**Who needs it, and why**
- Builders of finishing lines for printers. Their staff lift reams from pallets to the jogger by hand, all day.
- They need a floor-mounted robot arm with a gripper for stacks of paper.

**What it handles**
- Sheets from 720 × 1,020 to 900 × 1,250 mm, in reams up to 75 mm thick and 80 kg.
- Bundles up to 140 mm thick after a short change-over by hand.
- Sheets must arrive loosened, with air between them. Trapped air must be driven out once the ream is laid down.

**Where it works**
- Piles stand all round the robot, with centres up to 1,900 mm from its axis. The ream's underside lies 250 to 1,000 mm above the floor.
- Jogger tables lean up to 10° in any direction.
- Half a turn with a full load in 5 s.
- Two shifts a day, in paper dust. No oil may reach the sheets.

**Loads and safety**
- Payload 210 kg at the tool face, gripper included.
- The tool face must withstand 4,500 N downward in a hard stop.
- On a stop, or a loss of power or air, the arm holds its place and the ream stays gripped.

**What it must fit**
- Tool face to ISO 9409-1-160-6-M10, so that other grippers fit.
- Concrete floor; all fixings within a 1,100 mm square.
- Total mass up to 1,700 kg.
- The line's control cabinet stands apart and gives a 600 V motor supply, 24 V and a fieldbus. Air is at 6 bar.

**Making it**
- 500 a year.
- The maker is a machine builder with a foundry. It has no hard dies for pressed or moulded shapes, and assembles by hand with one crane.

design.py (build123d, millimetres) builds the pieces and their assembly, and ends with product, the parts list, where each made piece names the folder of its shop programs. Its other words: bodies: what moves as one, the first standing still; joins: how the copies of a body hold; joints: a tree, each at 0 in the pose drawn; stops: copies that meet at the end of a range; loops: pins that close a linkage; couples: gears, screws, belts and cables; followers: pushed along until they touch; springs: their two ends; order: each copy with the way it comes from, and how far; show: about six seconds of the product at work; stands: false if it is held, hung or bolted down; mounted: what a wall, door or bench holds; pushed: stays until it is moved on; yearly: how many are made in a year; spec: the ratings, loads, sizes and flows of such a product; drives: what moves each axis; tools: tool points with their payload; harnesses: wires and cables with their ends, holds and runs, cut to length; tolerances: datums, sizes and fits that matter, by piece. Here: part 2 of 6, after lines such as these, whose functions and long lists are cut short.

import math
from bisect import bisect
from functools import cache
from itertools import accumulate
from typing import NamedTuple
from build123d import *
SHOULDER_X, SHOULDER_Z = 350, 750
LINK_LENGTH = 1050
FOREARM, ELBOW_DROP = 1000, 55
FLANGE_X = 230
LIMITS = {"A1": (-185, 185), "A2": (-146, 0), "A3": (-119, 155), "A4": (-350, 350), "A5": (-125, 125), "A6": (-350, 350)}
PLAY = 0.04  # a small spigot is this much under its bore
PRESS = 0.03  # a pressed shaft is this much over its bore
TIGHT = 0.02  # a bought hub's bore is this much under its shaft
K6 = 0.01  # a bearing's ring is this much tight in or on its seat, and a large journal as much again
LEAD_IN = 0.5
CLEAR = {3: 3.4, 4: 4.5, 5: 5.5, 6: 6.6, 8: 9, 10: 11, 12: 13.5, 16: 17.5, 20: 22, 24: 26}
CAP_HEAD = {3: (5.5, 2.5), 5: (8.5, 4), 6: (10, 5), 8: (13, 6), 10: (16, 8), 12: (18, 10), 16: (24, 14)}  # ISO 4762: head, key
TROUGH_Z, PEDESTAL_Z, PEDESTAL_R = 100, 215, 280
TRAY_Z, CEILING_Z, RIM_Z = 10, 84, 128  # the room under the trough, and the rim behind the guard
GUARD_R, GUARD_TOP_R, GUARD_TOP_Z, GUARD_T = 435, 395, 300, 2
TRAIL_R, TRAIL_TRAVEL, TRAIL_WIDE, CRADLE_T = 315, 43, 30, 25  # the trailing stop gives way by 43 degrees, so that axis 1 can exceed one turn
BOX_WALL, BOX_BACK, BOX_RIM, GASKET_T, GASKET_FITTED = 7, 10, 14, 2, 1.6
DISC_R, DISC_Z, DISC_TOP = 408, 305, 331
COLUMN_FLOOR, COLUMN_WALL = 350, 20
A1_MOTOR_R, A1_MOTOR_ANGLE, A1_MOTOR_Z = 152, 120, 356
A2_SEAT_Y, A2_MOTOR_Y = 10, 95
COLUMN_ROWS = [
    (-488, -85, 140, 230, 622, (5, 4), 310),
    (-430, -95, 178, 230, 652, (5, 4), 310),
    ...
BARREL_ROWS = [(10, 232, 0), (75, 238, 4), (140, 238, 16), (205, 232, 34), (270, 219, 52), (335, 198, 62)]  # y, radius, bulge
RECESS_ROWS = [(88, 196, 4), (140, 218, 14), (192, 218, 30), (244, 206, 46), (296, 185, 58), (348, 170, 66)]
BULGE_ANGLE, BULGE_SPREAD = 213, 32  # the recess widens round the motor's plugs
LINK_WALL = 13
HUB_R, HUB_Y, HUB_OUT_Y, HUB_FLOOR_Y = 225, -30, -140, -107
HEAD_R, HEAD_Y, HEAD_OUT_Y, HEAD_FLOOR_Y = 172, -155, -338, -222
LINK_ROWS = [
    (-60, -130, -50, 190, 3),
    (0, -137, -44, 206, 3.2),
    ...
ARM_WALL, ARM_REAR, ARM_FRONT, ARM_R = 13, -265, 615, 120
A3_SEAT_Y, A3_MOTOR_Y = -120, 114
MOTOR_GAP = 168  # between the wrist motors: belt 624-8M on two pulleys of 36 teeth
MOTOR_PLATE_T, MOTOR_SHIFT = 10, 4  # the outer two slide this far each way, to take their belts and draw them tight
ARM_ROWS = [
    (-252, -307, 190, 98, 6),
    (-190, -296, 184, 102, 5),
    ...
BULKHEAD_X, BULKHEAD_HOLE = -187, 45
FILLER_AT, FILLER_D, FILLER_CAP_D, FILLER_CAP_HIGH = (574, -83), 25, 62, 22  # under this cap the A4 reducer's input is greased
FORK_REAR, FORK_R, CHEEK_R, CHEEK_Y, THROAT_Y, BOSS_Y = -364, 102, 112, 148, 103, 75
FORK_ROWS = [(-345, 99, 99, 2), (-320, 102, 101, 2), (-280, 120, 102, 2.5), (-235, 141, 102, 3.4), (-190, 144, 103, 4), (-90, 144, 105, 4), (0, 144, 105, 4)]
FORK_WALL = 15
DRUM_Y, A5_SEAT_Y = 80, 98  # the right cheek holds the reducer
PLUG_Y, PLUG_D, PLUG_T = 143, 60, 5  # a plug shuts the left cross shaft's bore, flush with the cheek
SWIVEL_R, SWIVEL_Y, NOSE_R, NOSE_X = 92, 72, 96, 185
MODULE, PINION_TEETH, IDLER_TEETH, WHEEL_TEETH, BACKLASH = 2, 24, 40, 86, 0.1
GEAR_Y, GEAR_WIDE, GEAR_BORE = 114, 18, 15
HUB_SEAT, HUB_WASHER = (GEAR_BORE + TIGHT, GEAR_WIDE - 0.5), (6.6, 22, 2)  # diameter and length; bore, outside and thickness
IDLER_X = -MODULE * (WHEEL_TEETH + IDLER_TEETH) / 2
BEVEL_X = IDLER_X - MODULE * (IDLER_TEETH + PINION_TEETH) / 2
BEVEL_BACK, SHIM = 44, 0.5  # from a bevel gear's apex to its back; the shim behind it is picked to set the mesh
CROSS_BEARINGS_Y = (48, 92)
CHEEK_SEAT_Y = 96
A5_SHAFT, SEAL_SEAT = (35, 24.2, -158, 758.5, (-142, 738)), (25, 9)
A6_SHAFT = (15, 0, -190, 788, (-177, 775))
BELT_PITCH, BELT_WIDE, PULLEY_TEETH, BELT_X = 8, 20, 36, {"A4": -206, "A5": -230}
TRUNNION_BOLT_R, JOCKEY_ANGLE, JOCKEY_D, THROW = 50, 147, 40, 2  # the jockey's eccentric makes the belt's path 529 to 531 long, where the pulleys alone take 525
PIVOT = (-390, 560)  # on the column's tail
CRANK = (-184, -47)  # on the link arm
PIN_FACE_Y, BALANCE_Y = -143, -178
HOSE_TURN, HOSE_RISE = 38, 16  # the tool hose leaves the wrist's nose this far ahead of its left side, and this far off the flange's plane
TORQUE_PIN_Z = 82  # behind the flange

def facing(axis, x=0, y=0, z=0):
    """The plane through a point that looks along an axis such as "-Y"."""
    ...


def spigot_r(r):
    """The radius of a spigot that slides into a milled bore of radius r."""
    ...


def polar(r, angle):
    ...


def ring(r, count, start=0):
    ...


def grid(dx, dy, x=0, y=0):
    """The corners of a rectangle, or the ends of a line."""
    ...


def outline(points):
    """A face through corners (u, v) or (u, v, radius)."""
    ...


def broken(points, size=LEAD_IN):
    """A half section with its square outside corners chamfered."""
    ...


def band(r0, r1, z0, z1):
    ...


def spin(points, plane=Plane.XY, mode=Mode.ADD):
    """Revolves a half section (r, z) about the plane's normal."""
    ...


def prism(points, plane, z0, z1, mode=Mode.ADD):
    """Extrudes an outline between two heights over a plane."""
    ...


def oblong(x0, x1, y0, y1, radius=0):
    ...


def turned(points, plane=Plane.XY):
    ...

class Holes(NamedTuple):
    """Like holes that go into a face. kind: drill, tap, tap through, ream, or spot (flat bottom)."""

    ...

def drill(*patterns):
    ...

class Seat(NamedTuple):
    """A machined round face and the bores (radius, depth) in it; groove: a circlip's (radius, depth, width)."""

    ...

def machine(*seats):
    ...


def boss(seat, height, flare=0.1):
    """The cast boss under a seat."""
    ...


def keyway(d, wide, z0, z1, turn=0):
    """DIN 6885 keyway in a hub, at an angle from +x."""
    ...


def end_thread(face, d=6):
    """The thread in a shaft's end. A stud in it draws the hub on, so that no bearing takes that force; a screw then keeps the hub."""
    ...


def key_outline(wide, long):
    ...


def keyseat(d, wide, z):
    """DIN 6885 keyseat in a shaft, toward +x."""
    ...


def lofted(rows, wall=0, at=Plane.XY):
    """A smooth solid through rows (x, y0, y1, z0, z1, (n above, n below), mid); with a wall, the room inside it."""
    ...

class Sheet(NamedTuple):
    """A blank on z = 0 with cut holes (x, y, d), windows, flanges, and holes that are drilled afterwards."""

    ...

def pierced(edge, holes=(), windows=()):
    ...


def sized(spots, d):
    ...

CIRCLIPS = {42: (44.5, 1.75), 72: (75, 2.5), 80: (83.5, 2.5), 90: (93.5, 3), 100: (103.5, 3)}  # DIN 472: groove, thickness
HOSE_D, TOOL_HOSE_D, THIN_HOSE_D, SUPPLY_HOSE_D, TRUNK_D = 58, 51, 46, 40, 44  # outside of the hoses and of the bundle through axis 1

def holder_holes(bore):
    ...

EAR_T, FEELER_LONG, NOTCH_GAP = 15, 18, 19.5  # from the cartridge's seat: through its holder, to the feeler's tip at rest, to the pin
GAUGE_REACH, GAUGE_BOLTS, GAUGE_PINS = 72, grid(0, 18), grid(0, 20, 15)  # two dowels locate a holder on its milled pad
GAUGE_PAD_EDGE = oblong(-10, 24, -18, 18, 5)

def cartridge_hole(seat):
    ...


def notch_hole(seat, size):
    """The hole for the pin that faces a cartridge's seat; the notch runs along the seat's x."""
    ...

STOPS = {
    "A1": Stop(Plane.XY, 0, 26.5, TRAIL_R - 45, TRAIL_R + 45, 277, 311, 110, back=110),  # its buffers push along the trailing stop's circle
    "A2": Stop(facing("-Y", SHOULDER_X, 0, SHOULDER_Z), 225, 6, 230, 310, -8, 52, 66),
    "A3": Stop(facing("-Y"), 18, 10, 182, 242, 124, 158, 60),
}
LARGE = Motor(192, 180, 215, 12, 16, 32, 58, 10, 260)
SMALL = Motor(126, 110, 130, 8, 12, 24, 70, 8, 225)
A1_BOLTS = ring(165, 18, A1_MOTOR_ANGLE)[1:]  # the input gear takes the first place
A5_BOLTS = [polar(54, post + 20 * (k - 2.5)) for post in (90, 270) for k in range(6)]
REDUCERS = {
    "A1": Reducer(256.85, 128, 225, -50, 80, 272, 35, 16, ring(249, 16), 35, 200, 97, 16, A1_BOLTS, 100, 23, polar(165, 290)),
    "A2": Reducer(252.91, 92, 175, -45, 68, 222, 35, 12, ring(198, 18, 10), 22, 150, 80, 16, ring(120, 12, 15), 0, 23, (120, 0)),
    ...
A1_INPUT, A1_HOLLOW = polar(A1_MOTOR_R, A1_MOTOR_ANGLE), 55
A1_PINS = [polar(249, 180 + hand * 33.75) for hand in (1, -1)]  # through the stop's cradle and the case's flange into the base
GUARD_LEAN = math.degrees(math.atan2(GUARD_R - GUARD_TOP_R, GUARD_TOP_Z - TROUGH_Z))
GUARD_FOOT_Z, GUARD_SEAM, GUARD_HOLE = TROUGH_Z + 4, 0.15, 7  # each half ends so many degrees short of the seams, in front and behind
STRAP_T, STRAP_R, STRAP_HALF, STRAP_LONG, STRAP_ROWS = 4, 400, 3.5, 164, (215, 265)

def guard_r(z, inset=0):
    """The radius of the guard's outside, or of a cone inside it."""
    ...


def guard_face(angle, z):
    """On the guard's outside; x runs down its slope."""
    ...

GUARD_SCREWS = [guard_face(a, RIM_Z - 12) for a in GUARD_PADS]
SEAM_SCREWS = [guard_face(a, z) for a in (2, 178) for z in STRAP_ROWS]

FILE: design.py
GUARD_HOLES = [Holes(face, [(0, 0)], GUARD_HOLE, GUARD_T + 1) for face in GUARD_SCREWS[:4] + SEAM_SCREWS]
STRAP_THREADS = [Holes(guard_face(a, z).offset(-GUARD_T), [(0, 0)], 6, STRAP_T + 1, "tap through") for a in (-2, 2) for z in STRAP_ROWS]
STRAP_AXIS = guard_face(0, RIM_Z + 4).offset(-GUARD_T - STRAP_R)
STRAP_EDGE = Plane(STRAP_AXIS.location * Rot(-STRAP_HALF, 0, 0) * Pos(0, 0, STRAP_R) * Rot(180, 0, 90))  # x runs across the strap, y up it and z inward


def make_cable_guard():
    """One of two like half shells. Each comes off sideways, and bares the buffers and the trailing stop."""
    (inward, down), outside = polar(GUARD_T, GUARD_LEAN), [(guard_r(z), z) for z in (GUARD_FOOT_Z, GUARD_TOP_Z)]
    section = Plane.XZ * outline([*outside, *[(r - inward, z - down) for r, z in outside[::-1]]])
    with BuildPart() as guard:
        revolve(Rot(0, 0, GUARD_SEAM) * section, Axis.Z, 180 - 2 * GUARD_SEAM)
        drill(*GUARD_HOLES)
    return guard.part


def make_guard_strap():
    """It lies behind a seam of the guard, and both halves are screwed to it."""
    with BuildPart() as strap:
        revolve(STRAP_EDGE * (Plane.YZ * outline(band(0, STRAP_LONG, 0, STRAP_T))), Axis(STRAP_AXIS.origin, STRAP_AXIS.x_dir), 2 * STRAP_HALF)
        drill(*STRAP_THREADS)
    return strap.part


CRADLE_Z = PEDESTAL_Z + REDUCERS["A1"].flange
A1_GAUGE = Plane(Rot(0, 0, 236) * Pos(247, 0, DISC_TOP))
CRADLE_BOLTS = [p for p in REDUCERS["A1"].case_bolts if p[0] < -50]
CRADLE_HOLES = [Holes(facing("+Z", z=CRADLE_T), CRADLE_BOLTS, CLEAR[16], CRADLE_T), notch_hole(A1_GAUGE.offset(-CRADLE_Z), "Long"),
                Holes(facing("+Z", z=CRADLE_T), A1_PINS, 20, CRADLE_T, "ream")]
CRADLE_R, CRADLE_HALF, TRACK_R, TRACK_DEEP = 385, 73, 263, 1  # a track is milled into each face, from this radius outward
TRAIL_PLAY = 0.6  # the greased stop has this play across its milled slot, and over the tracks
TONGUE_HALF, TONGUE_DEEP, TRAIL_HIGH = 6.5, CRADLE_T - 2 * TRACK_DEEP + TRAIL_PLAY, 60  # the tongue's half length is in degrees
TRAIL_EDGE = [(*p, 4) for hand in (1, -1) for p in STOPS["A1"].striker(hand, LIMITS["A1"][1] - TRAIL_TRAVEL, (STOPS["A1"].r0, 0), (STOPS["A1"].r1, 0))[::hand]]
TRAIL_THREADS = Holes(facing("-Z"), [polar(TRAIL_R, 180 + hand * TONGUE_HALF) for hand in (1, -1)], 16, 38, "tap")
STOP_KEEPER = Sheet(20, oblong(-TRAIL_R - 36, 36 - TRAIL_R, -60, 60, 12), sized(TRAIL_THREADS.spots, CLEAR[16]))


def arc_slot(half, wide):
    """A slot along the trailing stop's circle."""
    with BuildSketch() as slot:
        SlotArc(Edge.make_three_point_arc(*[polar(TRAIL_R, 180 + a) for a in (-half, 0, half)]), wide)
    return slot.sketch.face()


def cradle_slot(stock=0):
    return arc_slot(TRAIL_TRAVEL + TONGUE_HALF, TRAIL_WIDE + TRAIL_PLAY - 2 * stock)


def cradle_blank(stock=0):
    with BuildSketch() as blank:
        Circle(CRADLE_R)
        Circle(REDUCERS["A1"].r + 3, mode=Mode.SUBTRACT)
        add(outline([(0, 0), *(polar(600, 180 + a) for a in (-CRADLE_HALF, 0, CRADLE_HALF))]), mode=Mode.INTERSECT)
        add(cradle_slot(stock), mode=Mode.SUBTRACT)
    return blank.sketch.face()


def make_stop_cradle():
    """It is dowelled on the reducer's flange; the column's buffers push the trailing stop to either end of its slot.

    Of a buffer's 130 kN, 24 press on the slot's outer rail, which bends at 75 MPa.
    """
    with BuildPart() as cradle:
        extrude(cradle_blank(), CRADLE_T, dir=(0, 0, 1))
        for z in (0, CRADLE_T - TRACK_DEEP):
            spin(band(TRACK_R, CRADLE_R + 1, z, z + TRACK_DEEP), mode=Mode.SUBTRACT)
        drill(*CRADLE_HOLES)
    return cradle.part


def make_trailing_stop():
    """Its tongue runs in the cradle's slot, and its head takes the buffers."""
    with BuildPart() as stop:
        extrude(arc_slot(TONGUE_HALF, TRAIL_WIDE), TONGUE_DEEP, dir=(0, 0, 1))
        prism(TRAIL_EDGE, Plane.XY, TONGUE_DEEP, TRAIL_HIGH)
        drill(TRAIL_THREADS)
    return stop.part


# ================================================================ rotating column
HOSE_R, HOSE_ANGLES = 420, (105, -5)
DISC_HOLDERS = [Rot(0, 0, a) * Pos(HOSE_R, 0, DISC_TOP) * Rot(0, 0, 90) for a in HOSE_ANGLES]
TRUNK_FOOT = grid(0, 50, 85, -25)
TAIL_EXIT = Plane((-430, 170, 410), z_dir=(-0.5, 0.87, 0))
FORK_POCKET_RIBS = [Plane(Pos(x, y, 400) * Rot(0, 0, turn) * Rot(-90 + lean, 0, 0)) for x, y, turn, lean in ((42, 325, 3, 2.5), (-100, 306, 12, 4))]
TAIL_RIB = Plane(Pos(-350, 228, 400) * Rot(0, 0, 25) * Rot(-86, 0, 0))
FITTING_PADS = [Seat(facing("+Z", *at), 26) for at in ((-385, 110, 682), (262, 160, 980))]  # on the tail and behind the shoulder
RATING_PAD = Plane(Pos(14, 305, 680) * Rot(0, 0, 7) * Rot(-81, 0, 0))
RATING_SCREWS = grid(70, 0)
RATING_PLATE = Sheet(1, oblong(-41, 41, -29, 29, 4), sized(RATING_SCREWS, CLEAR[3]))
# The A1 motor goes in through the well. Its left rim is the strut between the counterbalance's pivot and the shoulder, and runs round the motor in a wide arc.
WELL_FRONT = 215
WELL = [(WELL_FRONT, -215, 60), (WELL_FRONT, 150, 60), (-45, 308, 180), (-228, 187, 80), (-290, 40, 40), (-290, -215, 60)]
TOE_Y, TOE_R, TOE_HIGH = 28, 58, 210  # the shoulder's right wall ends at the well, and stands on the floor with a flared toe
A2_GAUGE = Plane(Rot(0, -35, 0) * Pos(0, 32, 260) * Rot(0, 0, 90))  # about the shoulder
COLUMN_SEATS = {
    "underside": Seat(facing("-Z", z=DISC_Z), 228, ((REDUCERS["A1"].out_r, 7),)),
    "A1 motor": Seat(Plane((*A1_INPUT, A1_MOTOR_Z), x_dir=(*polar(1, A1_MOTOR_ANGLE + 90), 0), z_dir=(0, 0, 1)), 122, ((LARGE.spigot / 2, 4.5),)),
    "A2 reducer": Seat(facing("-Y", SHOULDER_X, A2_SEAT_Y, SHOULDER_Z), 224, ((REDUCERS["A2"].r, 48),)),
    "A2 motor": Seat(facing("+Y", SHOULDER_X, A2_MOTOR_Y, SHOULDER_Z), 128, ((LARGE.spigot / 2, 4.5),)),
    "pivot": Seat(facing("-Y", PIVOT[0], PIN_FACE_Y, PIVOT[1]), 46, ((25, 62),)),
}
COLUMN_HOLES = {
    "bolts": Holes(facing("-Z", z=DISC_Z + 7), [(x, -y) for x, y in A1_BOLTS], 16, A1_MOTOR_Z - DISC_Z - 7, "tap through"),
    "dowel": REDUCERS["A1"].pin_hole(facing("-Z", z=DISC_Z + 7), -1),
    "A1 motor": Holes(COLUMN_SEATS["A1 motor"].face, LARGE.bolts, 12, 22, "tap"),
    "A2 reducer": Holes(COLUMN_SEATS["A2 reducer"].face, REDUCERS["A2"].case_bolts, 12, 26, "tap"),
    "A2 motor": Holes(COLUMN_SEATS["A2 motor"].face, LARGE.bolts, 12, 22, "tap"),
    **{f"{side} holder": Holes(Plane(place), holder_holes(HOSE_D), 6, 16, kind) for side, place, kind in zip(("left", "front"), DISC_HOLDERS, ("tap through", "tap"))},
    "trunk bracket": Holes(facing("+Z", z=COLUMN_FLOOR), TRUNK_FOOT, 8, 16, "tap"),
    "drains": Holes(facing("+Z", z=DISC_TOP), [polar(362, a) for a in (75, 92, 122, 215, 250, 290, 330)], 6.6, 16),
    **{f"{axis} buffer {hand}": STOPS[axis].flank(hand) for axis in ("A1", "A2") for hand in (1, -1)},
    "cartridge": cartridge_hole(A1_GAUGE),
    "rating plate": Holes(RATING_PAD, RATING_SCREWS, 3, 7, "tap"),
    "notch": notch_hole(Plane(Pos(SHOULDER_X, 0, SHOULDER_Z) * A2_GAUGE.location), "Short"),
    "A1 oil": Holes(facing("+Z", z=COLUMN_FLOOR), [(0, -115)], 14, 38, "tap through", fine=True),
    "A2 oil": Holes(facing("+Y", SHOULDER_X, RECESS_ROWS[0][0], SHOULDER_Z), grid(0, 304), 14, 30, "tap through", fine=True),
    **{f"fork pocket {k}": Holes(face, [(0, -52), (0, -200)], 16, COLUMN_WALL + 18, "tap through") for k, face in enumerate(FORK_POCKET_RIBS, 1)},
    "tail rib": Holes(TAIL_RIB, [(0, -168)], 8, 9, "tap"),
    **{f"fitting {k}": Holes(pad.face, [(0, 0)], 10, 14, "tap") for k, pad in enumerate(FITTING_PADS, 1)},
}


def egg(y, r, bulge):
    """A section of the shoulder's barrel."""
    swell = lambda a: bulge * math.exp(-(((a - BULGE_ANGLE) / BULGE_SPREAD) ** 2))
    points = [polar(r + swell(a), a) for a in range(30, 390, 15)]
    return facing("-Y", SHOULDER_X, y, SHOULDER_Z) * Face(Wire([Edge.make_spline([Vector(*p) for p in points], periodic=True, parameters=list(range(len(points) + 1)))]))


@cache
def barrel():
    with BuildPart() as shoulder:
        loft([egg(y + 4 * (y == A2_SEAT_Y), r, bulge) for y, r, bulge in BARREL_ROWS])
        fillet(shoulder.faces().sort_by(Axis.Y)[-1].edges(), 12)
    return shoulder.part


@cache
def shoulder_lug():
    """It carries the buffers of axis 2, on a gusset behind the barrel."""
    stop = STOPS["A2"]
    with BuildPart() as lug:
        prism(stop.sector(stop.r0, stop.r1), stop.plane, -16, stop.z1)
        loft([stop.plane.offset(z) * outline(stop.sector(215, r, 12)) for z, r in ((-15, stop.r1), (-130, 255))])
    return lug.part


@cache
def column_outside():
    tail = COLUMN_ROWS[0][0]
    with BuildPart() as column:
        add(lofted(COLUMN_ROWS))
        prism([(tail + 4, DISC_Z + 14, 25), (600, DISC_Z + 14), (600, 1000), (tail + 330, 1000), (tail + 12, 600, 60)], Plane.XZ, -400, 400, Mode.INTERSECT)
        add(barrel())
        boss(COLUMN_SEATS["A2 reducer"], 10)
        boss(COLUMN_SEATS["pivot"], 85)
        spin([(0, DISC_Z), (DISC_R, DISC_Z), (DISC_R - 1, DISC_TOP, 8), (0, DISC_TOP)])
        spin([(0, DISC_TOP - 5), (210, DISC_TOP - 5), (204, COLUMN_FLOOR, 5), (0, COLUMN_FLOOR)])
        ledge = [(150, 250), (150, 331, 25), (-50, 327, 200), (-215, 284, 20), (-215, 230)]
        loft([Plane.XY.offset(z) * outline([(x * shrink, y - inset, *r) for x, y, *r in ledge]) for z, inset, shrink in ((325, 0, 1), (415, 3, 0.98), (432, 22, 0.92))], ruled=True)
        for face, long, crest in [*((rib, 190, 36) for rib in FORK_POCKET_RIBS), (TAIL_RIB, 160, 16)]:
            loft([face.offset(z) * Pos(0, -10 - long / 2) * Rot(0, 0, 90) * key_outline(wide, long + wide) for z, wide in ((-18, crest + 28), (0, crest))])
        loft([RATING_PAD.offset(z) * outline(oblong(-41 - rim, 41 + rim, -29 - rim, 29 + rim, 4 + rim)) for z, rim in ((-14, 12), (0, 2))])
        for pad in FITTING_PADS:
            boss(pad, 45, 0.25)
        under = STOPS["A1"]
        prism(under.sector(under.r0, under.r1), under.plane, under.z0, DISC_Z)
        add(shoulder_lug())
    return column.part


@cache
def column_rooms():
    with BuildPart() as room:
        add(lofted(COLUMN_ROWS, COLUMN_WALL))
        prism([(COLUMN_ROWS[0][0] + 20, DISC_TOP), (440, DISC_TOP), (440, 700), (330, 700), (330, 950), (-160, 950), (COLUMN_ROWS[0][0] + 27, 592)], Plane.XZ, -400, 400, Mode.INTERSECT)
        prism(WELL, Plane.XY, DISC_TOP, 1000)
        add(barrel(), mode=Mode.SUBTRACT)
        add(shoulder_lug(), mode=Mode.SUBTRACT)
        spin([(0, 0), (224, 0), (225, -10), (0, -10)], COLUMN_SEATS["A2 reducer"].face, Mode.SUBTRACT)
        spin([(0, DISC_TOP - 5), (210, DISC_TOP - 5), (204, COLUMN_FLOOR, 5), (0, COLUMN_FLOOR)], mode=Mode.SUBTRACT)
        prism(oblong(-96, 96, -96, 96, 24), COLUMN_SEATS["A1 motor"].face, -30, 0, Mode.SUBTRACT)
        spin([(0, 0), (50, 0), (50, -85, 10), (0, -85)], COLUMN_SEATS["pivot"].face, Mode.SUBTRACT)
        spin([(0, 0), (TOE_R, 0), (8, TOE_HIGH), (0, TOE_HIGH)], facing("+Z", WELL_FRONT, TOE_Y, DISC_TOP - 5), Mode.SUBTRACT)
        # a web across the tail takes the pivot pin's moment
        prism(oblong(-500, PIVOT[0] + 58, PIVOT[1] - COLUMN_WALL / 2, PIVOT[1] + COLUMN_WALL / 2, 4), Plane.XZ, -300, 300, Mode.SUBTRACT)
    with BuildPart() as recess:
        loft([egg(*row) for row in RECESS_ROWS])
        spin([(0, 0), (128, 0), (132, -12), (0, -12)], COLUMN_SEATS["A2 motor"].face, Mode.SUBTRACT)
        spin(band(0, 42, -45, 5), COLUMN_SEATS["A2 motor"].face)
        prism(oblong(175, 265, 175, 290, 30), Plane.XY, 470, 640)  # way for the motor's cables
        prism([(*p, 8) for p in STOPS["A2"]._replace(half=13).sector(194, 226)], STOPS["A2"].plane, -150, -50)  # it lightens the stop's root
    with BuildPart() as relief:
        spin([(228, DISC_Z - 5), (385, DISC_Z - 5), (382, DISC_TOP - EAR_T, 5), (231, DISC_TOP - EAR_T, 5)])
        prism(STOPS["A1"].sector(STOPS["A1"].r0, DISC_R), Plane.XY, 0, DISC_TOP, Mode.SUBTRACT)
    ways = [
        relief.part,
        turned(band(0, A1_HOLLOW - 1, DISC_Z, COLUMN_FLOOR + 3)),
        turned(band(0, 42, DISC_Z - A1_MOTOR_Z, 5), COLUMN_SEATS["A1 motor"].face),
        turned(band(0, 41, -45, 30), TAIL_EXIT),
    ]
    return [room.part, recess.part, *ways]


def make_rotating_column():
    with BuildPart() as column:
        add(column_outside())
        for room in column_rooms():
            add(room, mode=Mode.SUBTRACT)
        machine(*COLUMN_SEATS.values())
        drill(*COLUMN_HOLES.values())
    return column.part


# ================================================================ link arm
LINK_PLANE = Plane((0, 0, 0), x_dir=(0, 0, 1), z_dir=(-1, 0, 0))
LINK_LOFT = [(z, y0, y1, -half, half, (n, n), 0) for z, y0, y1, half, n in LINK_ROWS]
CORE_HOLE, CORE_HOLE_D = facing("+Y", 0, -157, 600), 38  # for the core's support
TIE_BRIDGES = [(-196, 330), (-218, 760)]  # y, z
A3_GAUGE = Plane((0, -104, -268), x_dir=(0, 0, 1), z_dir=(0, 1, 0))  # about the elbow
LINK_SEATS = {
    "hub": Seat(facing("+Y", y=HUB_Y), 0, ((REDUCERS["A2"].r + 4, 32), (REDUCERS["A2"].out_r, 40))),
    "head": Seat(facing("+Y", 0, HEAD_Y, LINK_LENGTH), 0, ((REDUCERS["A3"].r + 4, 27), (REDUCERS["A3"].out_r, 35))),
    "crank": Seat(facing("-Y", CRANK[0], PIN_FACE_Y, CRANK[1]), 42, ((25, 62),)),
    "rim": Seat(facing("-Y", 0, HEAD_OUT_Y, LINK_LENGTH), 132),
}
LINK_HOLES = {
    "hub": Holes(facing("-Y", y=HUB_FLOOR_Y), REDUCERS["A2"].out_bolts, CLEAR[16], 38),
    "hub seats": Holes(facing("-Y", y=HUB_FLOOR_Y), REDUCERS["A2"].out_bolts, 28, 1, "spot"),
    "head": Holes(facing("-Y", 0, HEAD_FLOOR_Y, LINK_LENGTH), REDUCERS["A3"].out_bolts, CLEAR[16], 33),
    "head seats": Holes(facing("-Y", 0, HEAD_FLOOR_Y, LINK_LENGTH), REDUCERS["A3"].out_bolts, 28, 2, "spot"),
    "hub dowel": REDUCERS["A2"].pin_hole(facing("+Y", y=A2_SEAT_Y - REDUCERS["A2"].out_z)),
    "head dowel": REDUCERS["A3"].pin_hole(facing("+Y", 0, A3_SEAT_Y - REDUCERS["A3"].out_z, LINK_LENGTH)),
    "cartridge": cartridge_hole(A2_GAUGE),
    "notch": notch_hole(Plane(Pos(0, 0, LINK_LENGTH) * A3_GAUGE.location), "Long"),
    "earth": Holes(facing("-Y", 0, HEAD_FLOOR_Y, LINK_LENGTH), [(0, 0)], 6, 22, "tap"),
}


@cache
def link_outside():
    hub, head = facing("+Y"), facing("+Y", z=LINK_LENGTH)
    with BuildPart() as link:
        add(lofted(LINK_LOFT, at=LINK_PLANE))
        spin([(0, HUB_Y), (HUB_R, HUB_Y, 5), (HUB_R, HUB_OUT_Y, 30), (0, HUB_OUT_Y)], hub)
        spin([(0, HEAD_Y), (HEAD_R, HEAD_Y, 5), (HEAD_R, HEAD_OUT_Y + 3, 34), (0, HEAD_OUT_Y + 3)], head)
        boss(LINK_SEATS["rim"], 8)
        boss(LINK_SEATS["crank"], 85)
        # lugs that reach over the reducers' rims to the buffers
        shoulder, elbow = STOPS["A2"], STOPS["A3"]
        for hand, limit in zip((-1, 1), LIMITS["A2"]):
            lug = lambda inner, outer: shoulder.striker(hand, limit + 90, (inner, 0), (outer, 0), (outer - 12, 36), (inner - 42, 82))
            prism(lug(222, shoulder.r1), Plane.XZ, shoulder.z0, 5 - HUB_Y)
            loft([Plane.XZ.offset(z) * outline(lug(200, r)) for z, r in ((5 - HUB_Y, shoulder.r1), (108, 222))])
        faces = [elbow.striker(hand, limit - 90, (elbow.r0 - 4, 0), (elbow.r1, 0))[::hand] for hand, limit in zip((1, -1), LIMITS["A3"])]
        prism([(*p, 4) for face in faces for p in face], facing("-Y", z=LINK_LENGTH), elbow.z0 + 1, 185)
        # the ear that holds the cartridge over the column's barrel
        prism([(-100, -60), (-92, 0, 10), (18, 0, 4), (18, -EAR_T, 4), (-58, -EAR_T, 5), (-64, -60)], Plane(A2_GAUGE.location * Rot(90, 0, 0)), -18, 18)
    return link.part


@cache
def link_rooms():
    hub, head = facing("+Y"), facing("+Y", z=LINK_LENGTH)
    with BuildPart() as room:
        add(lofted(LINK_LOFT, LINK_WALL, LINK_PLANE))
        prism([(-400, 60), (-112, 60), (-112, 1000), (-400, 1000)], Plane.YZ, -250, 250, Mode.INTERSECT)
        spin([(0, 0), (HEAD_R - 8, 0), (HEAD_R - 8, HEAD_FLOOR_Y - 3, 15), (0, HEAD_FLOOR_Y - 3)], head, Mode.SUBTRACT)
        spin([(0, 0), (13, 0), (12, -60, 4), (0, -60)], LINK_HOLES["notch"].face, Mode.SUBTRACT)
        for y, z in TIE_BRIDGES:
            extrude(Plane.YZ * pierced(oblong(y, y + 90, z - 28, z + 28, 12), [(y + 24, z, 28)]), 7, both=True, mode=Mode.SUBTRACT)
    with BuildPart() as recess:
        spin([(0, HUB_FLOOR_Y), (143, HUB_FLOOR_Y, 5), (160, -88, 8), (205, -82, 12), (205, -124, 14), (143, -124), (143, -150), (178, -330), (0, -330)], hub)
        spin(band(0, 46, -80, 0), LINK_SEATS["crank"].face, Mode.SUBTRACT)
    return [
        room.part,
        recess.part,
        turned([(0, -65), (70, -65), (70, HUB_FLOOR_Y + 22, 8), (0, HUB_FLOOR_Y + 22)], hub),
        turned([(0, HEAD_FLOOR_Y), (156, HEAD_FLOOR_Y, 15), (156, -320, 22), (112, -320), (112, -350), (0, -350)], head),
        turned(band(0, CORE_HOLE_D / 2, -28, 17), CORE_HOLE),
    ]


def make_link_arm():
    with BuildPart() as link:
        add(link_outside())
        for room in link_rooms():
            add(room, mode=Mode.SUBTRACT)
        machine(*LINK_SEATS.values())
        drill(*LINK_HOLES.values())
    return link.part


# ================================================================ arm housing
ARM_LOFT = [(x, z0, z1, -half, half, (n, n), 0) for x, z0, z1, half, n in ARM_ROWS]
WRIST_MOTORS = {"A4": -ELBOW_DROP - MOTOR_GAP, "A5": -ELBOW_DROP + MOTOR_GAP, "A6": -ELBOW_DROP}
RAIL_Y, RAIL_FEET = 65, [(-205, 196), (345, 84)]  # the hose rail's plane; x and z of its feet
ARM_HOLDERS = [Pos(280, -92, 100) * Rot(0, 0, 90), Pos(-25, A3_MOTOR_Y, 168) * Rot(-90, 0, 0)]
ARM_PAD_Y, WEDGE_PADS = 127, [(-180, -195), (20, -192), (105, -184)]
CLAMP_ARM_AT = Pos(-85, ARM_PAD_Y, -175) * Rot(0, -20, 0)
ARM_VENTS = [(-165, 110), (-200, -80), (190, 10), (190, -90)]  # they take the fixture's studs, and are plugged
VENT_D, VENT_PLUG_Y = 6.6, {-165: 98, -200: 101, 190: 111}
REAR_WALL = 22  # from the motors' flanges

MOTOR_PADS = {axis: facing("-X", ARM_REAR + MOTOR_PLATE_T, 0, WRIST_MOTORS[axis]) for axis in BELT_X}
PAD_EDGE, PAD_BOLTS = oblong(-66 - MOTOR_SHIFT, 66 + MOTOR_SHIFT, -90, 90, 20), grid(92, 152)
MOTOR_PLATE = Sheet(MOTOR_PLATE_T, [(-66, -96, 2), (-48, -96, 4), (-38, -90, 10), *oblong(-66, 66, -90, 90, 18)[1:]], [(0, 0, SMALL.spigot)],  # one corner takes the jack bolt
                    [oblong(x - 4.5 - MOTOR_SHIFT, x + 4.5 + MOTOR_SHIFT, y - 4.5, y + 4.5, 4) for x, y in PAD_BOLTS],
                    drilled=[Holes(facing("+Z", z=MOTOR_PLATE_T), SMALL.bolts, 8, MOTOR_PLATE_T, "tap through")])
# A window on the arm's right side shows each belt's span and its motor's pulley, and a bar between the motor plates holds their jack bolts
BELT_WINDOW, WINDOW_RIM, BELT_COVER_T = (46, 130), 14, 3
BELT_WINDOWS = {axis: facing("-Y", -214, -106, -ELBOW_DROP + hand * 120) for axis, hand in zip(BELT_X, (-1, 1))}
WINDOW_EDGE, WINDOW_FRAME = (oblong(-x, x, -y, y, 8) for x, y in ([size / 2 + rim for size in BELT_WINDOW] for rim in (0, WINDOW_RIM)))
WINDOW_SCREWS = [p for long in (0, BELT_WINDOW[1] + 4) for p in grid(BELT_WINDOW[0] + WINDOW_RIM, long)]
BELT_COVER = Sheet(BELT_COVER_T, WINDOW_FRAME, sized(WINDOW_SCREWS, CLEAR[5]))
BELT_GASKET = BELT_COVER._replace(t=GASKET_T, windows=[WINDOW_EDGE])
JACK_FACE, JACK_SIDE, JACK_LONG, JACK_BOLTS = facing("-X", ARM_ROWS[0][0], -89, -ELBOW_DROP), 16, 170, grid(70, 0)
JACK_HOLES = [Holes(facing("+Z", z=JACK_SIDE), JACK_BOLTS, CLEAR[6], JACK_SIDE),
              *[Holes(facing(way, hand * JACK_LONG / 2, 0, JACK_SIDE / 2), [(0, 0)], 6, 24, "tap") for way, hand in (("+X", 1), ("-X", -1))]]
A4_GAUGE_TURN = 292.5  # between two of the reducer's screws
A4_GAUGE_PAD = Plane(Pos(580, 0, -ELBOW_DROP) * Rot(-A4_GAUGE_TURN, 0, 0) * Pos(0, 0, ARM_R + 4))
ARM_SEATS = {
    "A4 reducer": Seat(facing("+X", ARM_FRONT, 0, -ELBOW_DROP), ARM_R, ((REDUCERS["A4"].r, 45),), True),
    "A6 motor": Seat(facing("-X", ARM_REAR, 0, WRIST_MOTORS["A6"]), 76, ((SMALL.spigot / 2, REAR_WALL + 1),), True),
    "bulkhead": Seat(facing("-X", BULKHEAD_X, 0, -ELBOW_DROP), 0, ((50, 39),), groove=(CIRCLIPS[100][0] / 2, 7, 3.15)),
    "A3 reducer": Seat(facing("-Y", y=A3_SEAT_Y), 172, ((REDUCERS["A3"].r, 42),)),
    "A3 motor": Seat(facing("+Y", y=A3_MOTOR_Y), 142, ((LARGE.spigot / 2, 4.5),)),
    "filler": Seat(facing("+Y", FILLER_AT[0], ARM_PAD_Y, FILLER_AT[1]), FILLER_CAP_D / 2, ((FILLER_D / 2, 38),), True),
    "clamp arm": Seat(Plane(CLAMP_ARM_AT * Rot(-90, 0, 0)), 34),
    "line guard": Seat(facing("+Y", 190, ARM_PAD_Y, -40), 34),
    **{f"rail {k}": Seat(facing("+Z", x, 32, z), 27) for k, (x, z) in enumerate(RAIL_FEET, 1)},
    "holder": Seat(Plane(ARM_HOLDERS[0] * Pos(0, THIN_HOSE_D / 2 + 19)), 24),
}
ARM_HOLES = {
    "A4 reducer": Holes(ARM_SEATS["A4 reducer"].face, REDUCERS["A4"].case_bolts, 8, 20, "tap"),
    "A6 motor": Holes(ARM_SEATS["A6 motor"].face, SMALL.bolts, 8, REAR_WALL + 1, "tap through"),
    **{f"{axis} plate": Holes(pad, PAD_BOLTS, 8, 16, "tap") for axis, pad in MOTOR_PADS.items()},
    **{f"{axis} window": Holes(face, WINDOW_SCREWS, 5, 9, "tap") for axis, face in BELT_WINDOWS.items()},
    "jack bar": Holes(JACK_FACE, JACK_BOLTS, 6, 16, "tap"),
    "A3 reducer": Holes(ARM_SEATS["A3 reducer"].face, REDUCERS["A3"].case_bolts, 12, 31, "tap"),
    "A3 motor": Holes(ARM_SEATS["A3 motor"].face, LARGE.bolts, 12, 22, "tap"),
    **{name: Holes(ARM_SEATS[name].face, grid(30, 0), 8, 15, "tap") for name in ("rail 1", "rail 2")},
    "clamp arm": Holes(ARM_SEATS["clamp arm"].face, grid(30, 0), 8, 12, "tap through"),
    "line guard": Holes(ARM_SEATS["line guard"].face, grid(0, 40), 6, 12, "tap"),
    "filler": Holes(ARM_SEATS["filler"].face, ring(22, 2, 90), 5, 10, "tap"),
    **{f"holder {k}": Holes(Plane(place), holder_holes(THIN_HOSE_D), 6, 13, "tap") for k, place in enumerate(ARM_HOLDERS, 1)},
    "gauge holder": Holes(A4_GAUGE_PAD, GAUGE_BOLTS, 6, 12, "tap"),
    "gauge pins": Holes(A4_GAUGE_PAD, GAUGE_PINS, 6, 11, "ream"),
    "cartridge": cartridge_hole(A3_GAUGE),
    **{f"buffer {hand}": STOPS["A3"].flank(hand) for hand in (1, -1)},
    **{f"vents {way}": Holes(facing(way, y=side * ARM_R), [(x, -side * z) for x, z in ARM_VENTS], VENT_D, 42) for way, side in (("+Y", 1), ("-Y", -1))},
}


@cache
def arm_outside():
    with BuildPart() as arm:
        add(lofted(ARM_LOFT, at=Plane.XZ))
        spin([(0, 0), (ARM_R, 0), (ARM_R, -75), (ARM_R - 8, -100), (0, -100)], ARM_SEATS["A4 reducer"].face)
        # the wedge along the left side's lower edge
        wedge = {-50: [(-250, -138, 12), (-250, -303, 12), (330, -150, 4)], -116: [(-246, -168, 12), (-246, -291, 12), (240, -168, 4)]}
        loft([Plane.XZ.offset(y) * outline(corners) for y, corners in wedge.items()])
        for x, z in WEDGE_PADS:
            boss(Seat(facing("+Y", x, 119, z), 10), 5, 0.5)
        boss(ARM_SEATS["A3 reducer"], 50, 0.03)
        for name, height in (("A3 motor", 45), ("filler", 30), ("clamp arm", 34), ("line guard", 29), ("rail 1", 40), ("rail 2", 45)):
            boss(ARM_SEATS[name], height)
        boss(ARM_SEATS["holder"], 125, 0.01)
        boss(ARM_SEATS["A6 motor"], 16, 0.02)
        for pad in MOTOR_PADS.values():
            prism(PAD_EDGE, pad, -28, 0)
        for face in BELT_WINDOWS.values():
            prism(WINDOW_FRAME, face, -20, 0)
        prism(GAUGE_PAD_EDGE, A4_GAUGE_PAD, -14, 0)
        stop = STOPS["A3"]
        loft([stop.plane.offset(z) * outline(stop.sector(r0, r1)) for z, r0, r1 in ((stop.z1, stop.r0, stop.r1), (-A3_SEAT_Y - 2, stop.r0, stop.r1), (100, 160, stop.r1), (30, 160, 200))], ruled=True)
        prism([(110, -40), (110, 40), (-18, 18, 14), (-18, -18, 14)], A3_GAUGE, -EAR_T, 0)
    return arm.part


@cache
def arm_rooms():
    with BuildPart() as room:
        add(lofted(ARM_LOFT, ARM_WALL, Plane.XZ))
        prism(oblong(ARM_REAR + REAR_WALL, ARM_FRONT - 42, -400, 400), Plane.XZ, -200, 200, Mode.INTERSECT)
        prism([polar(r, a) for r, angles in ((165, range(150, 390, 15)), (140, range(375, 135, -15))) for a in angles], Plane.XZ, 80, 102)
        prism([(-226, -165, 6), (-226, -272, 8), (180, -170, 4)], Plane.XZ, -102, -62)
        prism(oblong(BULKHEAD_X + 7, BULKHEAD_X + 7 + ARM_WALL, -400, 15, 5), Plane.XZ, -200, 200, Mode.SUBTRACT)
        spin([(0, 0), (61, 0, 3), (61, -47, 4), (0, -47)], ARM_SEATS["bulkhead"].face, Mode.SUBTRACT)
        spin(band(0, BULKHEAD_HOLE, -50, 3), ARM_SEATS["bulkhead"].face)
        for y, z in SMALL.bolts:
            spin(band(0, 8, -1, 48), facing("+X", BULKHEAD_X, y, z - ELBOW_DROP))
        spin([(0, 0), (170, 0), (170, -17, 4), (145, -19, 5), (145, -52, 8), (0, -52)], ARM_SEATS["A3 reducer"].face, Mode.SUBTRACT)
        spin([(0, 0), (138, 0), (138, -14, 5), (0, -14)], ARM_SEATS["A3 motor"].face, Mode.SUBTRACT)
        for face in BELT_WINDOWS.values():
            prism(WINDOW_EDGE, face, -32, 6)
        for name, high in (("A3 reducer", 46), ("A3 motor", 36), ("holder 2", 24), ("A4 plate", 28), ("A5 plate", 28), ("jack bar", 26)):
            add([place * turned([(0, 0), (12, 0), (12, -high), (0, -high)]) for place in ARM_HOLES[name].places()], mode=Mode.SUBTRACT)
        spin([(0, -12), (22, -12, 2), (23, -45), (0, -45)], ARM_SEATS["clamp arm"].face)
    pulley_ways = [turned(band(0, 56, MOTOR_PLATE_T - REAR_WALL - 1, 6), pad) for pad in MOTOR_PADS.values()]
    return [room.part, *pulley_ways, turned([(0, -85), (27, -85), (27, -40), (42, 40), (42, A3_MOTOR_Y), (0, A3_MOTOR_Y)], facing("+Y"))]


def make_arm_housing():
    with BuildPart() as arm:
        add(arm_outside())
        for room in arm_rooms():
            add(room, mode=Mode.SUBTRACT)
        machine(*ARM_SEATS.values())
        drill(*ARM_HOLES.values())
    return arm.part


def make_jack_bar():
    with BuildPart() as bar:
        Box(JACK_LONG, JACK_SIDE, JACK_SIDE, align=(Align.CENTER, Align.CENTER, Align.MIN))
        drill(*JACK_HOLES)
    return bar.part


# ================================================================ wrist fork and swivel housing
SIDES = {"left": "+Y", "right": "-Y"}
FORK_LOFT = [(x, -y, y, -z, z, (n, n), 0) for x, y, z, n in FORK_ROWS]
TUBE_BEARING_X, THROAT_X = BEVEL_X - 50, -124
THROAT_FACES = [Plane(Rot(turn, 0, 0) * Pos(THROAT_X, 0, 0) * Rot(0, 180 - LIMITS["A5"][1], 0) * Pos(-75, 0, 0)) for turn in (0, 180)]


def cheek(side, x=0, y=CHEEK_Y):
    return facing(SIDES[side], x, y if side == "left" else -y)


CROSS_BORES = ((28, 14), (21, CHEEK_Y - CROSS_BEARINGS_Y[0]), (18.5, CHEEK_Y - 42))
CROSS_GROOVE = (CIRCLIPS[42][0] / 2, CHEEK_Y - CROSS_BEARINGS_Y[1] - 12, 1.85)
A5_NOTCH = facing("-Y", 150, -134)
A5_GAUGE = Plane(Rot(0, 90, 0) * A5_NOTCH.location)
# The bevel room and the right cheek are one bath of 0.7 l of gear oil, filled to the upper plug and drained with that cheek turned down.
# The swivel holds 0.2 l, between two plugs of its own. Lip seals keep the belts dry; flanges and through screws are set in sealant
OIL_WAYS = grid(0, 68, BEVEL_X + 15)
FORK_SEATS = {
    "rear": Seat(facing("-X", FORK_REAR), FORK_R, ((REDUCERS["A4"].out_r, 5),)),
    "tube": Seat(facing("-X", TUBE_BEARING_X - 31), 0, ((40, 31), (38.8, 51)), True, (CIRCLIPS[80][0] / 2, 15, 2.65)),
    "left": Seat(cheek("left"), 88, ((71, CHEEK_Y - CHEEK_SEAT_Y), (38, CHEEK_Y - BOSS_Y + 1)), True),
    "right": Seat(cheek("right"), CHEEK_R - 2, ((REDUCERS["A5"].flange_r + 1, CHEEK_Y - A5_SEAT_Y), (REDUCERS["A5"].r, CHEEK_Y - DRUM_Y + 1)), True),
    "left shaft": Seat(cheek("left", BEVEL_X), 0, ((PLUG_D / 2, CHEEK_Y - PLUG_Y + PLUG_T), *CROSS_BORES), True, CROSS_GROOVE, lead=0),
    "right shaft": Seat(cheek("right", BEVEL_X), 34, CROSS_BORES, True, CROSS_GROOVE),
    "pin": Seat(cheek("right", IDLER_X), 17),
    **{name: Seat(facing("-Y", -156, -CHEEK_Y, z), 13) for name, z in (("filler", 36), ("drain", -36))},
}
FORK_HOLES = {
    "rear": Holes(facing("-X", FORK_REAR + 5), REDUCERS["A4"].out_bolts, 10, 23, "tap"),
    **{f"pocket {k}": Holes(Plane(Rot(15 * k, 0, 0) * Pos(FORK_REAR + 23, 0, FORK_R)), [(0, 0)], 10, 2) for k in range(1, 25)},  # round the neck
    "left cover": Holes(cheek("left"), ring(79, 6, 30), 5, 9, "tap"),
    "right cover": Holes(cheek("right"), ring(105, 20, 9), 5, 9, "tap"),
    "left flange": Holes(cheek("left", y=CHEEK_SEAT_Y), ring(TRUNNION_BOLT_R, 12, JOCKEY_ANGLE), 6, CHEEK_SEAT_Y - BOSS_Y, "tap through"),
    "right flange": Holes(cheek("right", y=A5_SEAT_Y), REDUCERS["A5"].case_bolts, 8, A5_SEAT_Y - DRUM_Y + 1, "tap through"),
    "dowel": REDUCERS["A4"].pin_hole(facing("-X", FORK_REAR + 5)),
    "pin head": Holes(FORK_SEATS["pin"].face, [(0, 0)], 18, 15, "ream"),
    "pin": Holes(FORK_SEATS["pin"].face, [(0, 0)], 12, CHEEK_Y - GEAR_Y + 9, "spot"),
    **{f"buffer {k}": Holes(face, [(0, 0)], 6, 10, "tap") for k, face in enumerate(THROAT_FACES, 1)},
    "cartridge": cartridge_hole(A5_GAUGE),
    "notch": notch_hole(Plane(Pos(-FOREARM, 0, ELBOW_DROP) * A4_GAUGE_PAD.location * Pos(GAUGE_REACH, 0, EAR_T)), "Medium"),
    **{name: Holes(FORK_SEATS[name].face, [(0, 0)], 14, 15, "tap through", fine=True) for name in ("filler", "drain")},
}


@cache
def fork_outside():
    with BuildPart() as fork:
        add(lofted(FORK_LOFT))
        spin([(0, 0), (FORK_R, 0), (FORK_R, -30), (FORK_R - 6, -50), (0, -50)], FORK_SEATS["rear"].face)
        spin([(0, -CHEEK_Y), (CHEEK_R - 2, -CHEEK_Y), (CHEEK_R, 2 - CHEEK_Y), (CHEEK_R, CHEEK_Y - 12, 18), (88, CHEEK_Y), (0, CHEEK_Y)], facing("+Y"))
        for name in ("right shaft", "pin", "filler", "drain"):
            boss(FORK_SEATS[name], 12, 0.5)
        prism([(-48, -30), (16, -16, 12), (16, 16, 12), (-48, 30)], A5_GAUGE, -EAR_T, 0)
    return fork.part


@cache
def fork_rooms():
    slope = math.tan(math.radians(LIMITS["A5"][1] - 90))
    wedge = [(THROAT_X - 140 * slope, -140), (140, -140), (140, 140), (THROAT_X - 140 * slope, 140), (THROAT_X, 0, 25)]
    with BuildPart() as throat:
        prism(wedge, Plane.XZ, -THROAT_Y, THROAT_Y)
        spin([(0, 0), (106, 0, 3), (107, 30), (0, 30)], cheek("left", y=BOSS_Y), Mode.SUBTRACT)
        spin([(0, 0), (100, 0, 3), (106, 6, 3), (107, 30), (0, 30)], cheek("right", y=DRUM_Y), Mode.SUBTRACT)
        spin([(0, 0), (14, 0, 3), (15, 10), (0, 10)], cheek("right", IDLER_X, THROAT_Y - 6), Mode.SUBTRACT)
    with BuildPart() as gear_rooms:
        add(lofted(FORK_LOFT, FORK_WALL))
        pocket = [(FORK_REAR + 42, 120), (-232, 120), (-186, 58, 8), (-236, 40, 8)]
        prism([*pocket, *[(x, -z, *r) for x, z, *r in pocket[::-1]]], Plane.XZ, -CHEEK_Y, CHEEK_Y, Mode.INTERSECT)
        spin(band(0, 52, -90, 0), FORK_SEATS["tube"].face, Mode.SUBTRACT)
        for side in SIDES:
            prism([(-20, -66), (-20, 66), (BEVEL_X + 49, 58, 50), (BEVEL_X - 32, 24, 20), (BEVEL_X - 32, -24, 20), (BEVEL_X + 49, -58, 50)],
                  cheek(side, y=GEAR_Y), -2, GEAR_WIDE + 2)
        spin([(0, -45.5), (44, -45.5, 4), (44, 45.5, 4), (0, 45.5)], facing("+Y", BEVEL_X))
        for x, z in OIL_WAYS:
            spin(band(0, 9, -GEAR_Y, -30), facing("+Y", x, 0, z))
        spin([(0, 0), (57, 0), (57, -60), (34, -60), (34, -132), (43, -132), (43, FORK_REAR - BEVEL_X), (0, FORK_REAR - BEVEL_X)], FORK_SEATS["rear"].face)
    return [throat.part, *gear_rooms.solids()]


def make_wrist_fork():
    with BuildPart() as fork:
        add(fork_outside())
        for room in fork_rooms():
            add(room, mode=Mode.SUBTRACT)
        machine(*FORK_SEATS.values())
        drill(*FORK_HOLES.values())
    return fork.part


A5_OUTPUT_Y = A5_SEAT_Y - REDUCERS["A5"].out_z
A6_GAUGE_PAD = facing("+Y", FLANGE_X - 14 - GAUGE_REACH, 107)
SWIVEL_SEATS = {
    "nose": Seat(facing("+X", NOSE_X), NOSE_R, ((REDUCERS["A6"].r, 64),)),
    "input": Seat(facing("+X", 108), 0, ((26.3, 44), (26, 67)), True),
    "right": Seat(cheek("right", y=A5_OUTPUT_Y + 4), 0, ((REDUCERS["A5"].out_r, 4),)),
    "left": Seat(cheek("left", y=SWIVEL_Y), 0, ((42.5, 22), (39, 28), (28, 60)), True),
    "oil 1": Seat(facing("+Z", 0, 15, SWIVEL_R + 1), 13),
    "oil 2": Seat(facing("-Z", 0, 15, -SWIVEL_R - 1), 13),
}
SWIVEL_HOLES = {
    "nose": Holes(SWIVEL_SEATS["nose"].face, REDUCERS["A6"].case_bolts, 6, 15, "tap"),
    "right": Holes(cheek("right", y=A5_OUTPUT_Y), A5_BOLTS, 10, 21, "tap"),
    "dowel": REDUCERS["A5"].pin_hole(cheek("right", y=A5_OUTPUT_Y)),
    "notch": notch_hole(A5_NOTCH, "Medium"),
    "torque pin": Holes(Plane(Rot(HOSE_TURN - 90, 0, 0) * Pos(FLANGE_X - TORQUE_PIN_Z, 0, NOSE_R)), [(0, 0)], 10, 11, "ream"),
    "gauge holder": Holes(A6_GAUGE_PAD, GAUGE_BOLTS, 6, 12, "tap"),
    "gauge pins": Holes(A6_GAUGE_PAD, GAUGE_PINS, 6, 11, "ream"),
    **{name: Holes(SWIVEL_SEATS[name].face, [(0, 0)], 14, 23, "tap through", fine=True) for name in ("oil 1", "oil 2")},
}


@cache
def swivel_outside():
    room = REDUCERS["A5"].r + 3
    with BuildPart() as swivel:
        spin([(0, 0), (SWIVEL_R - 3, 0), (NOSE_R, 110), (NOSE_R, NOSE_X), (0, NOSE_X)], facing("+X"))
        spin([(0, 0), (110, 0, 2), (113, 40), (0, 40)], cheek("left", y=SWIVEL_Y), Mode.SUBTRACT)
        spin([(0, A5_OUTPUT_Y + 4), (room, A5_OUTPUT_Y + 4, 2), (room + 1, DRUM_Y - 3), (101, DRUM_Y - 3), (125, DRUM_Y + 21), (0, DRUM_Y + 21)], facing("-Y"), Mode.SUBTRACT)
        spin([(0, -A5_OUTPUT_Y - 4), (SWIVEL_R, -A5_OUTPUT_Y - 4, 3), (SWIVEL_R, SWIVEL_Y, 5), (0, SWIVEL_Y)], facing("+Y"))
        prism(GAUGE_PAD_EDGE, A6_GAUGE_PAD, -16, 0)
        for name in ("oil 1", "oil 2"):
            boss(SWIVEL_SEATS[name], 5, 0.5)
    return swivel.part


@cache
def swivel_rooms():
    with BuildPart() as room:
        spin([(0, 1), (74, 1, 10), (74, 34, 10), (0, 34)], facing("+Y"))
        spin([(0, 42), (38, 42, 3), (38, 80), (0, 80)], facing("+X"), Mode.SUBTRACT)
        spin([(0, 8), (27, 8, 4), (27, 42), (23, 42), (23, 108), (60, 108, 6), (60, NOSE_X), (0, NOSE_X)], facing("+X"))
    return [room.part]


def make_swivel_housing():
    with BuildPart() as swivel:
        add(swivel_outside())
        add(swivel_rooms(), mode=Mode.SUBTRACT)
        machine(*SWIVEL_SEATS.values())
        drill(*SWIVEL_HOLES.values())
    return swivel.part


# ================================================================ turned pieces
class Round(NamedTuple):
    """A turned piece along z: outside and inside steps (diameter, up to z) from z = start, and what is cut into it afterwards."""

    start: float
    outside: list
    inside: list = ()
    holes: list = ()
    keys: list = ()  # diameter, width, z
    threads: list = ()  # diameter, from z, to z; fine pitch
    grooves: list = ()  # diameter of the floor, of the land, from z, to z
    edge: float = LEAD_IN
    funnel: float = 0  # at the far end of the bore

    def steps(self, rows):
        lows = [self.start, *(z for _, z in rows)]
        return [p for (d, z), low in zip(rows, lows) for p in ((d / 2, low), (d / 2, z))]

    @property
    def end(self):
        return self.outside[-1][1]

    @property
    def section(self):
        (r, z), *bore = self.steps(self.inside or [(0, self.end)])[::-1]
        mouth = [(r + self.funnel, z), (r, z - self.funnel)] if self.funnel else [(r, z)]
        return broken(self.steps(self.outside) + mouth + bore, self.edge)


def make_round(piece):
    with BuildPart() as part:
        spin(piece.section)
        for floor, land, z0, z1 in piece.grooves:
            spin(band(floor / 2, land / 2, z0, z1), mode=Mode.SUBTRACT)
        for key in piece.keys:
            keyseat(*key)
        drill(*piece.holes)
    return part.part


CORD = 2


def ring_groove(land, z, way=-1):
    """A groove that squeezes its O-ring by a fifth; way is 1 in a bore."""
    return (land + way * 1.6 * CORD, land, z, z + 2.65)


def counterbored(z, spots, size, grip):
    top = facing("+Z", z=z)
    return [Holes(top, spots, CLEAR[size], z + 1), Holes(top, spots, CAP_HEAD[size][0] + 1, z - grip, "spot")]


# ---------------------------------------------------------------- wrist drive
SEAT_D, SEAL_LAND_D = GEAR_BORE + PRESS, 26
CROSS_SHAFT = Round(
    BEVEL_BACK - GEAR_WIDE,
    [(SEAT_D, BEVEL_BACK + SHIM), (20, CROSS_BEARINGS_Y[0] + 12), (SEAL_LAND_D, CROSS_BEARINGS_Y[1]), (20, GEAR_Y), (HUB_SEAT[0], GEAR_Y + HUB_SEAT[1])],
    holes=[end_thread(facing("+Z", z=GEAR_Y + HUB_SEAT[1]))],
    keys=[(GEAR_BORE, 5, BEVEL_BACK - GEAR_WIDE / 2), (GEAR_BORE, 5, GEAR_Y + GEAR_WIDE / 2)],
)
# The reducer alone sets axis 5. The trunnion floats in the fork, centres itself in the swivel's bearing, and is then clamped: its screws hold 20 kN by friction.
FLOAT = 0.5
TRUNNION = Round(
    45,
    [(60 - K6, SWIVEL_Y + 1), (76 - 2 * FLOAT, CHEEK_SEAT_Y), (118, CHEEK_SEAT_Y + 10), (60, CHEEK_SEAT_Y + 14)],
    [(37, CROSS_BEARINGS_Y[0]), (42, CHEEK_SEAT_Y + 14)],
    [Holes(facing("+Z", z=CHEEK_SEAT_Y + 10), FORK_HOLES["left flange"].spots, 6 + 2 * FLOAT, 10)],
    grooves=[(CIRCLIPS[42][0], 42, CROSS_BEARINGS_Y[1] + 12, CROSS_BEARINGS_Y[1] + 13.85)],
)
IDLER_Y = GEAR_Y + 3
IDLER_PIN = Round(GEAR_Y - 8, [(12 - PLAY, GEAR_Y - 1.5), (15 - PLAY, IDLER_Y + 11), (18 + PRESS, CHEEK_Y - 0.5)])
FUNNEL, SHAFT_LEAD = 3, (1, 3)  # a socket's mouth opens past its keyway; the cone on a long shaft's ends, deep and long
COUPLING = Round(30, [(38, 102)], [(SMALL.shaft - TIGHT, SMALL.stub), (A6_SHAFT[0] + 0.02, 102)], funnel=FUNNEL)  # z runs from the motor's flange
SHAFT_CAP = Round(-10, [(56 + 2 * PRESS, 0), (64, 2)], [(48, -4), (0, 2)])
CHEEK_PLUG = Round(-PLUG_T, [(PLUG_D + 2 * PRESS, 0)], [(40, -2), (0, 0)], edge=0.3)
LEFT_COVER = Round(-8, [(2 * spigot_r(71), 0), (174, 10)], [(130, 4), (0, 10)], counterbored(10, FORK_HOLES["left cover"].spots, 5, 4), grooves=[ring_groove(142, -5)], edge=1.5)
DRUM_BORE, GEAR_CAP_BORE = FORK_SEATS["right"].bores[0][0], 65
GEAR_CAP_THREADS = Holes(facing("+Z", z=10), ring(76, 12, 15), 5, 10, "tap through")
RIGHT_COVER = Round(-8, [(2 * spigot_r(DRUM_BORE), 0), (2 * CHEEK_R - 3, 4), (180, 10)], [(2 * DRUM_BORE - 12, 0), (2 * GEAR_CAP_BORE, 10)],
                    [Holes(facing("+Z", z=4), FORK_HOLES["right cover"].spots, CLEAR[5], 4), GEAR_CAP_THREADS], grooves=[ring_groove(2 * DRUM_BORE, -5)], edge=1)
GEAR_CAP = Round(-8, [(2 * spigot_r(GEAR_CAP_BORE), 0), (168, 4), (106, 8)], holes=[Holes(facing("+Z", z=4), GEAR_CAP_THREADS.spots, CLEAR[5], 4)], grooves=[ring_groove(2 * GEAR_CAP_BORE, -5)], edge=1)
FILLER_CAP = Round(-8, [(FILLER_D - 0.1, 0), (FILLER_CAP_D, FILLER_CAP_HIGH - 3), (28, FILLER_CAP_HIGH)], holes=counterbored(FILLER_CAP_HIGH - 3, ARM_HOLES["filler"].spots, 5, 4),
                   grooves=[ring_groove(FILLER_D, -5)], edge=1.2)

# ISO 9409-1-160-6-M10; z = 0 is the reducer's output face
FLANGE_T = FLANGE_X - NOSE_X - REDUCERS["A6"].out_z
TOOL_BOLTS, TOOL_PIN = ring(80, 6, 30), [(80, 0)]
TOOL_FLANGE = Round(
    -5,
    [(200, FLANGE_T)],
    [(2 * REDUCERS["A6"].out_r, 0), (0, FLANGE_T - 8), (100, FLANGE_T)],
    [*counterbored(FLANGE_T, REDUCERS["A6"].out_bolts, 8, 13), Holes(facing("+Z", z=FLANGE_T), TOOL_BOLTS, 10, FLANGE_T + 5, "tap through"),
     Holes(facing("+Z", z=FLANGE_T), TOOL_PIN, 10, 12, "ream"), REDUCERS["A6"].pin_hole(facing("-Z")),
     notch_hole(Plane((0, -A6_GAUGE_PAD.origin.Y - EAR_T, FLANGE_T - 14), x_dir=(0, 0, 1), z_dir=(0, -1, 0)), "Short")],
    edge=1,
)


def make_shaft_coupling():
    with BuildPart() as coupling:
        add(make_round(COUPLING))
        keyway(SMALL.shaft, SMALL.key, 0, COUPLING.end)
        keyway(A6_SHAFT[0], 5, 0, COUPLING.end, 180)
    return coupling.part


def shaft_keys(shaft):
    return [(shaft[0], 5 if shaft is A6_SHAFT else 6, z) for z in shaft[4]]


# The inner shaft's first bearing lies 440 from the coupling, so that it takes up 0.2 of offset with under 20 N. The middle tube runs in three
# bearings, at most 720 apart. Both turn at up to 4,000 rpm, and whirl above 7,000.
STEADY_X = 280
A6_BAR, A6_LAND = 16, (15.9, A5_SHAFT[3] - 14, A5_SHAFT[3])  # the seal's land is hardened, and ground within 16 h11
A6_SEATS = [(A6_SHAFT[2], STEADY_X + 5), (A5_SHAFT[3], A6_SHAFT[3])]


def shaft_leads(shaft):
    """The cones on a long shaft's rear and front end, as (r, z)."""
    (d, _, rear, front, _), (deep, long) = shaft, SHAFT_LEAD
    return [(d / 2 - deep, rear), (d / 2, rear + long)], [(d / 2, front - long), (d / 2 - deep, front)]


def make_long_shaft(shaft):
    """A plain tube, or a bar with a seat up to a shoulder at each end."""
    (_, bore, rear, front, _), (rear_lead, front_lead) = shaft, shaft_leads(shaft)
    with BuildPart() as tube:
        spin([(bore / 2, rear), *rear_lead, *front_lead, (bore / 2, front)])
        if shaft is A6_SHAFT:
            spin(band(0, A6_BAR / 2, A6_SEATS[0][1], A6_LAND[1]))
            spin(band(0, A6_LAND[0] / 2, *A6_LAND[1:]))
        if shaft is A5_SHAFT:
            spin(band(0, SEAL_SEAT[0] / 2, front - SEAL_SEAT[1], front), mode=Mode.SUBTRACT)
        for key in shaft_keys(shaft):
            keyseat(*key)
    return tube.part


PULLER_THREADS = Holes(facing("+Z", z=GEAR_WIDE), grid(0, 28), 5, GEAR_WIDE, "tap through")  # a puller bears on the shaft's end


def gear_outline(teeth):
    """Involute teeth of 20 degrees, one of them on +x."""
    pitch = MODULE * teeth / 2
    base, tip, root = pitch * math.cos(math.radians(20)), pitch + MODULE, pitch - 1.25 * MODULE
    involute = lambda r: math.tan(a := math.acos(min(base / r, 1))) - a
    half = lambda r: math.degrees((math.pi * MODULE / 2 - BACKLASH) / (2 * pitch) + involute(pitch) - involute(r))
    edges, step = [], 360 / teeth
    for k in range(teeth):
        up, down = ([polar(r, k * step + side * half(r)) for r in (root, pitch, tip)] for side in (-1, 1))
        edges += [Edge.make_three_point_arc(*up), Edge.make_line(up[2], down[2]), Edge.make_three_point_arc(*down[::-1]), Edge.make_line(down[0], polar(root, (k + 1) * step - half(root)))]
    return Face(Wire(edges))


def gear_blank(teeth):
    bores = [(30, IDLER_Y - GEAR_Y), (35, GEAR_WIDE)] if teeth == IDLER_TEETH else [(GEAR_BORE, GEAR_WIDE)]
    return Round(0, [(MODULE * (teeth + 2) + PLAY, GEAR_WIDE)], bores)


def make_spur_gear(teeth):
    with BuildPart() as gear:
        extrude(gear_outline(teeth), GEAR_WIDE, dir=(0, 0, 1))
        add(make_round(gear_blank(teeth)), mode=Mode.INTERSECT)
        if teeth != IDLER_TEETH:
            keyway(GEAR_BORE, 5, 0, GEAR_WIDE)
            drill(PULLER_THREADS)
    return gear.part


def make_bevel_gear(module, teeth, face, hub, key, phase=0):
    """Lapped mitre gear with its apex at the origin; hub runs from behind the teeth round to their small end; key: bore, width, start."""
    cone = module * teeth / math.sqrt(2)
    small = 1 - face / cone
    at = lambda height, share=1: (share * (cone + height) / math.sqrt(2), share * (cone - height) / math.sqrt(2))
    flank = [(module * w + BACKLASH, module * h) for w, h in ((0.42, -1.25), (0.55, -0.6), (math.pi / 4, 0), (1.42, 1.1))]
    gap = outline([*flank, *[(-w, h) for w, h in flank[::-1]]])
    back = Plane((at(0)[0], 0, at(0)[1]), x_dir=(0, -1, 0), z_dir=(1, 0, 1))
    cutter = Solid.make_loft([Wire.make_polygon([back.from_local_coords(tuple(e @ 0)) * share for e in gap.outer_wire().order_edges()]) for share in (small - 0.1, 1.08)], True)
    with BuildPart() as gear:
        spin([at(-1.7 * module, small), at(module, small), at(module), at(-1.8 * module), (hub[0][0], at(-1.8 * module)[1]), *hub, (hub[-1][0], at(-1.7 * module, small)[1])])
        add([Rot(0, 0, 360 * (k + 0.5 + phase) / teeth) * cutter for k in range(teeth)], mode=Mode.SUBTRACT)
        keyway(*key, 100)
    return gear.part


def make_small_bevel(bore=GEAR_BORE - TIGHT):
    """Both pairs of A6 run near the motor's speed, and carry 9 Nm rated and 22 Nm at the axis's peak."""
    return make_bevel_gear(2.5, 18, 10, [(15, BEVEL_BACK), (bore / 2, BEVEL_BACK)], (GEAR_BORE, 5, 0))


BEVEL_THREAD = Holes(facing("-X", -15, 0, BEVEL_BACK - 11), [(0, 0)], 6, 9, "spot")


def make_slip_bevel():
    """It slides onto its keyed shaft inside the fork, where no press reaches, and a set screw keeps it against its shim."""
    with BuildPart() as gear:
        add(make_small_bevel(SEAT_D + 0.02))
        drill(BEVEL_THREAD)
    return gear.part


def make_large_bevel():
    return make_bevel_gear(3, 24, 13, [(17, BEVEL_BACK), (GEAR_BORE / 2, BEVEL_BACK)], (GEAR_BORE, 5, 0))


TUBE_END_Z = FOREARM + BEVEL_X - A5_SHAFT[3]  # from the hollow bevel's apex
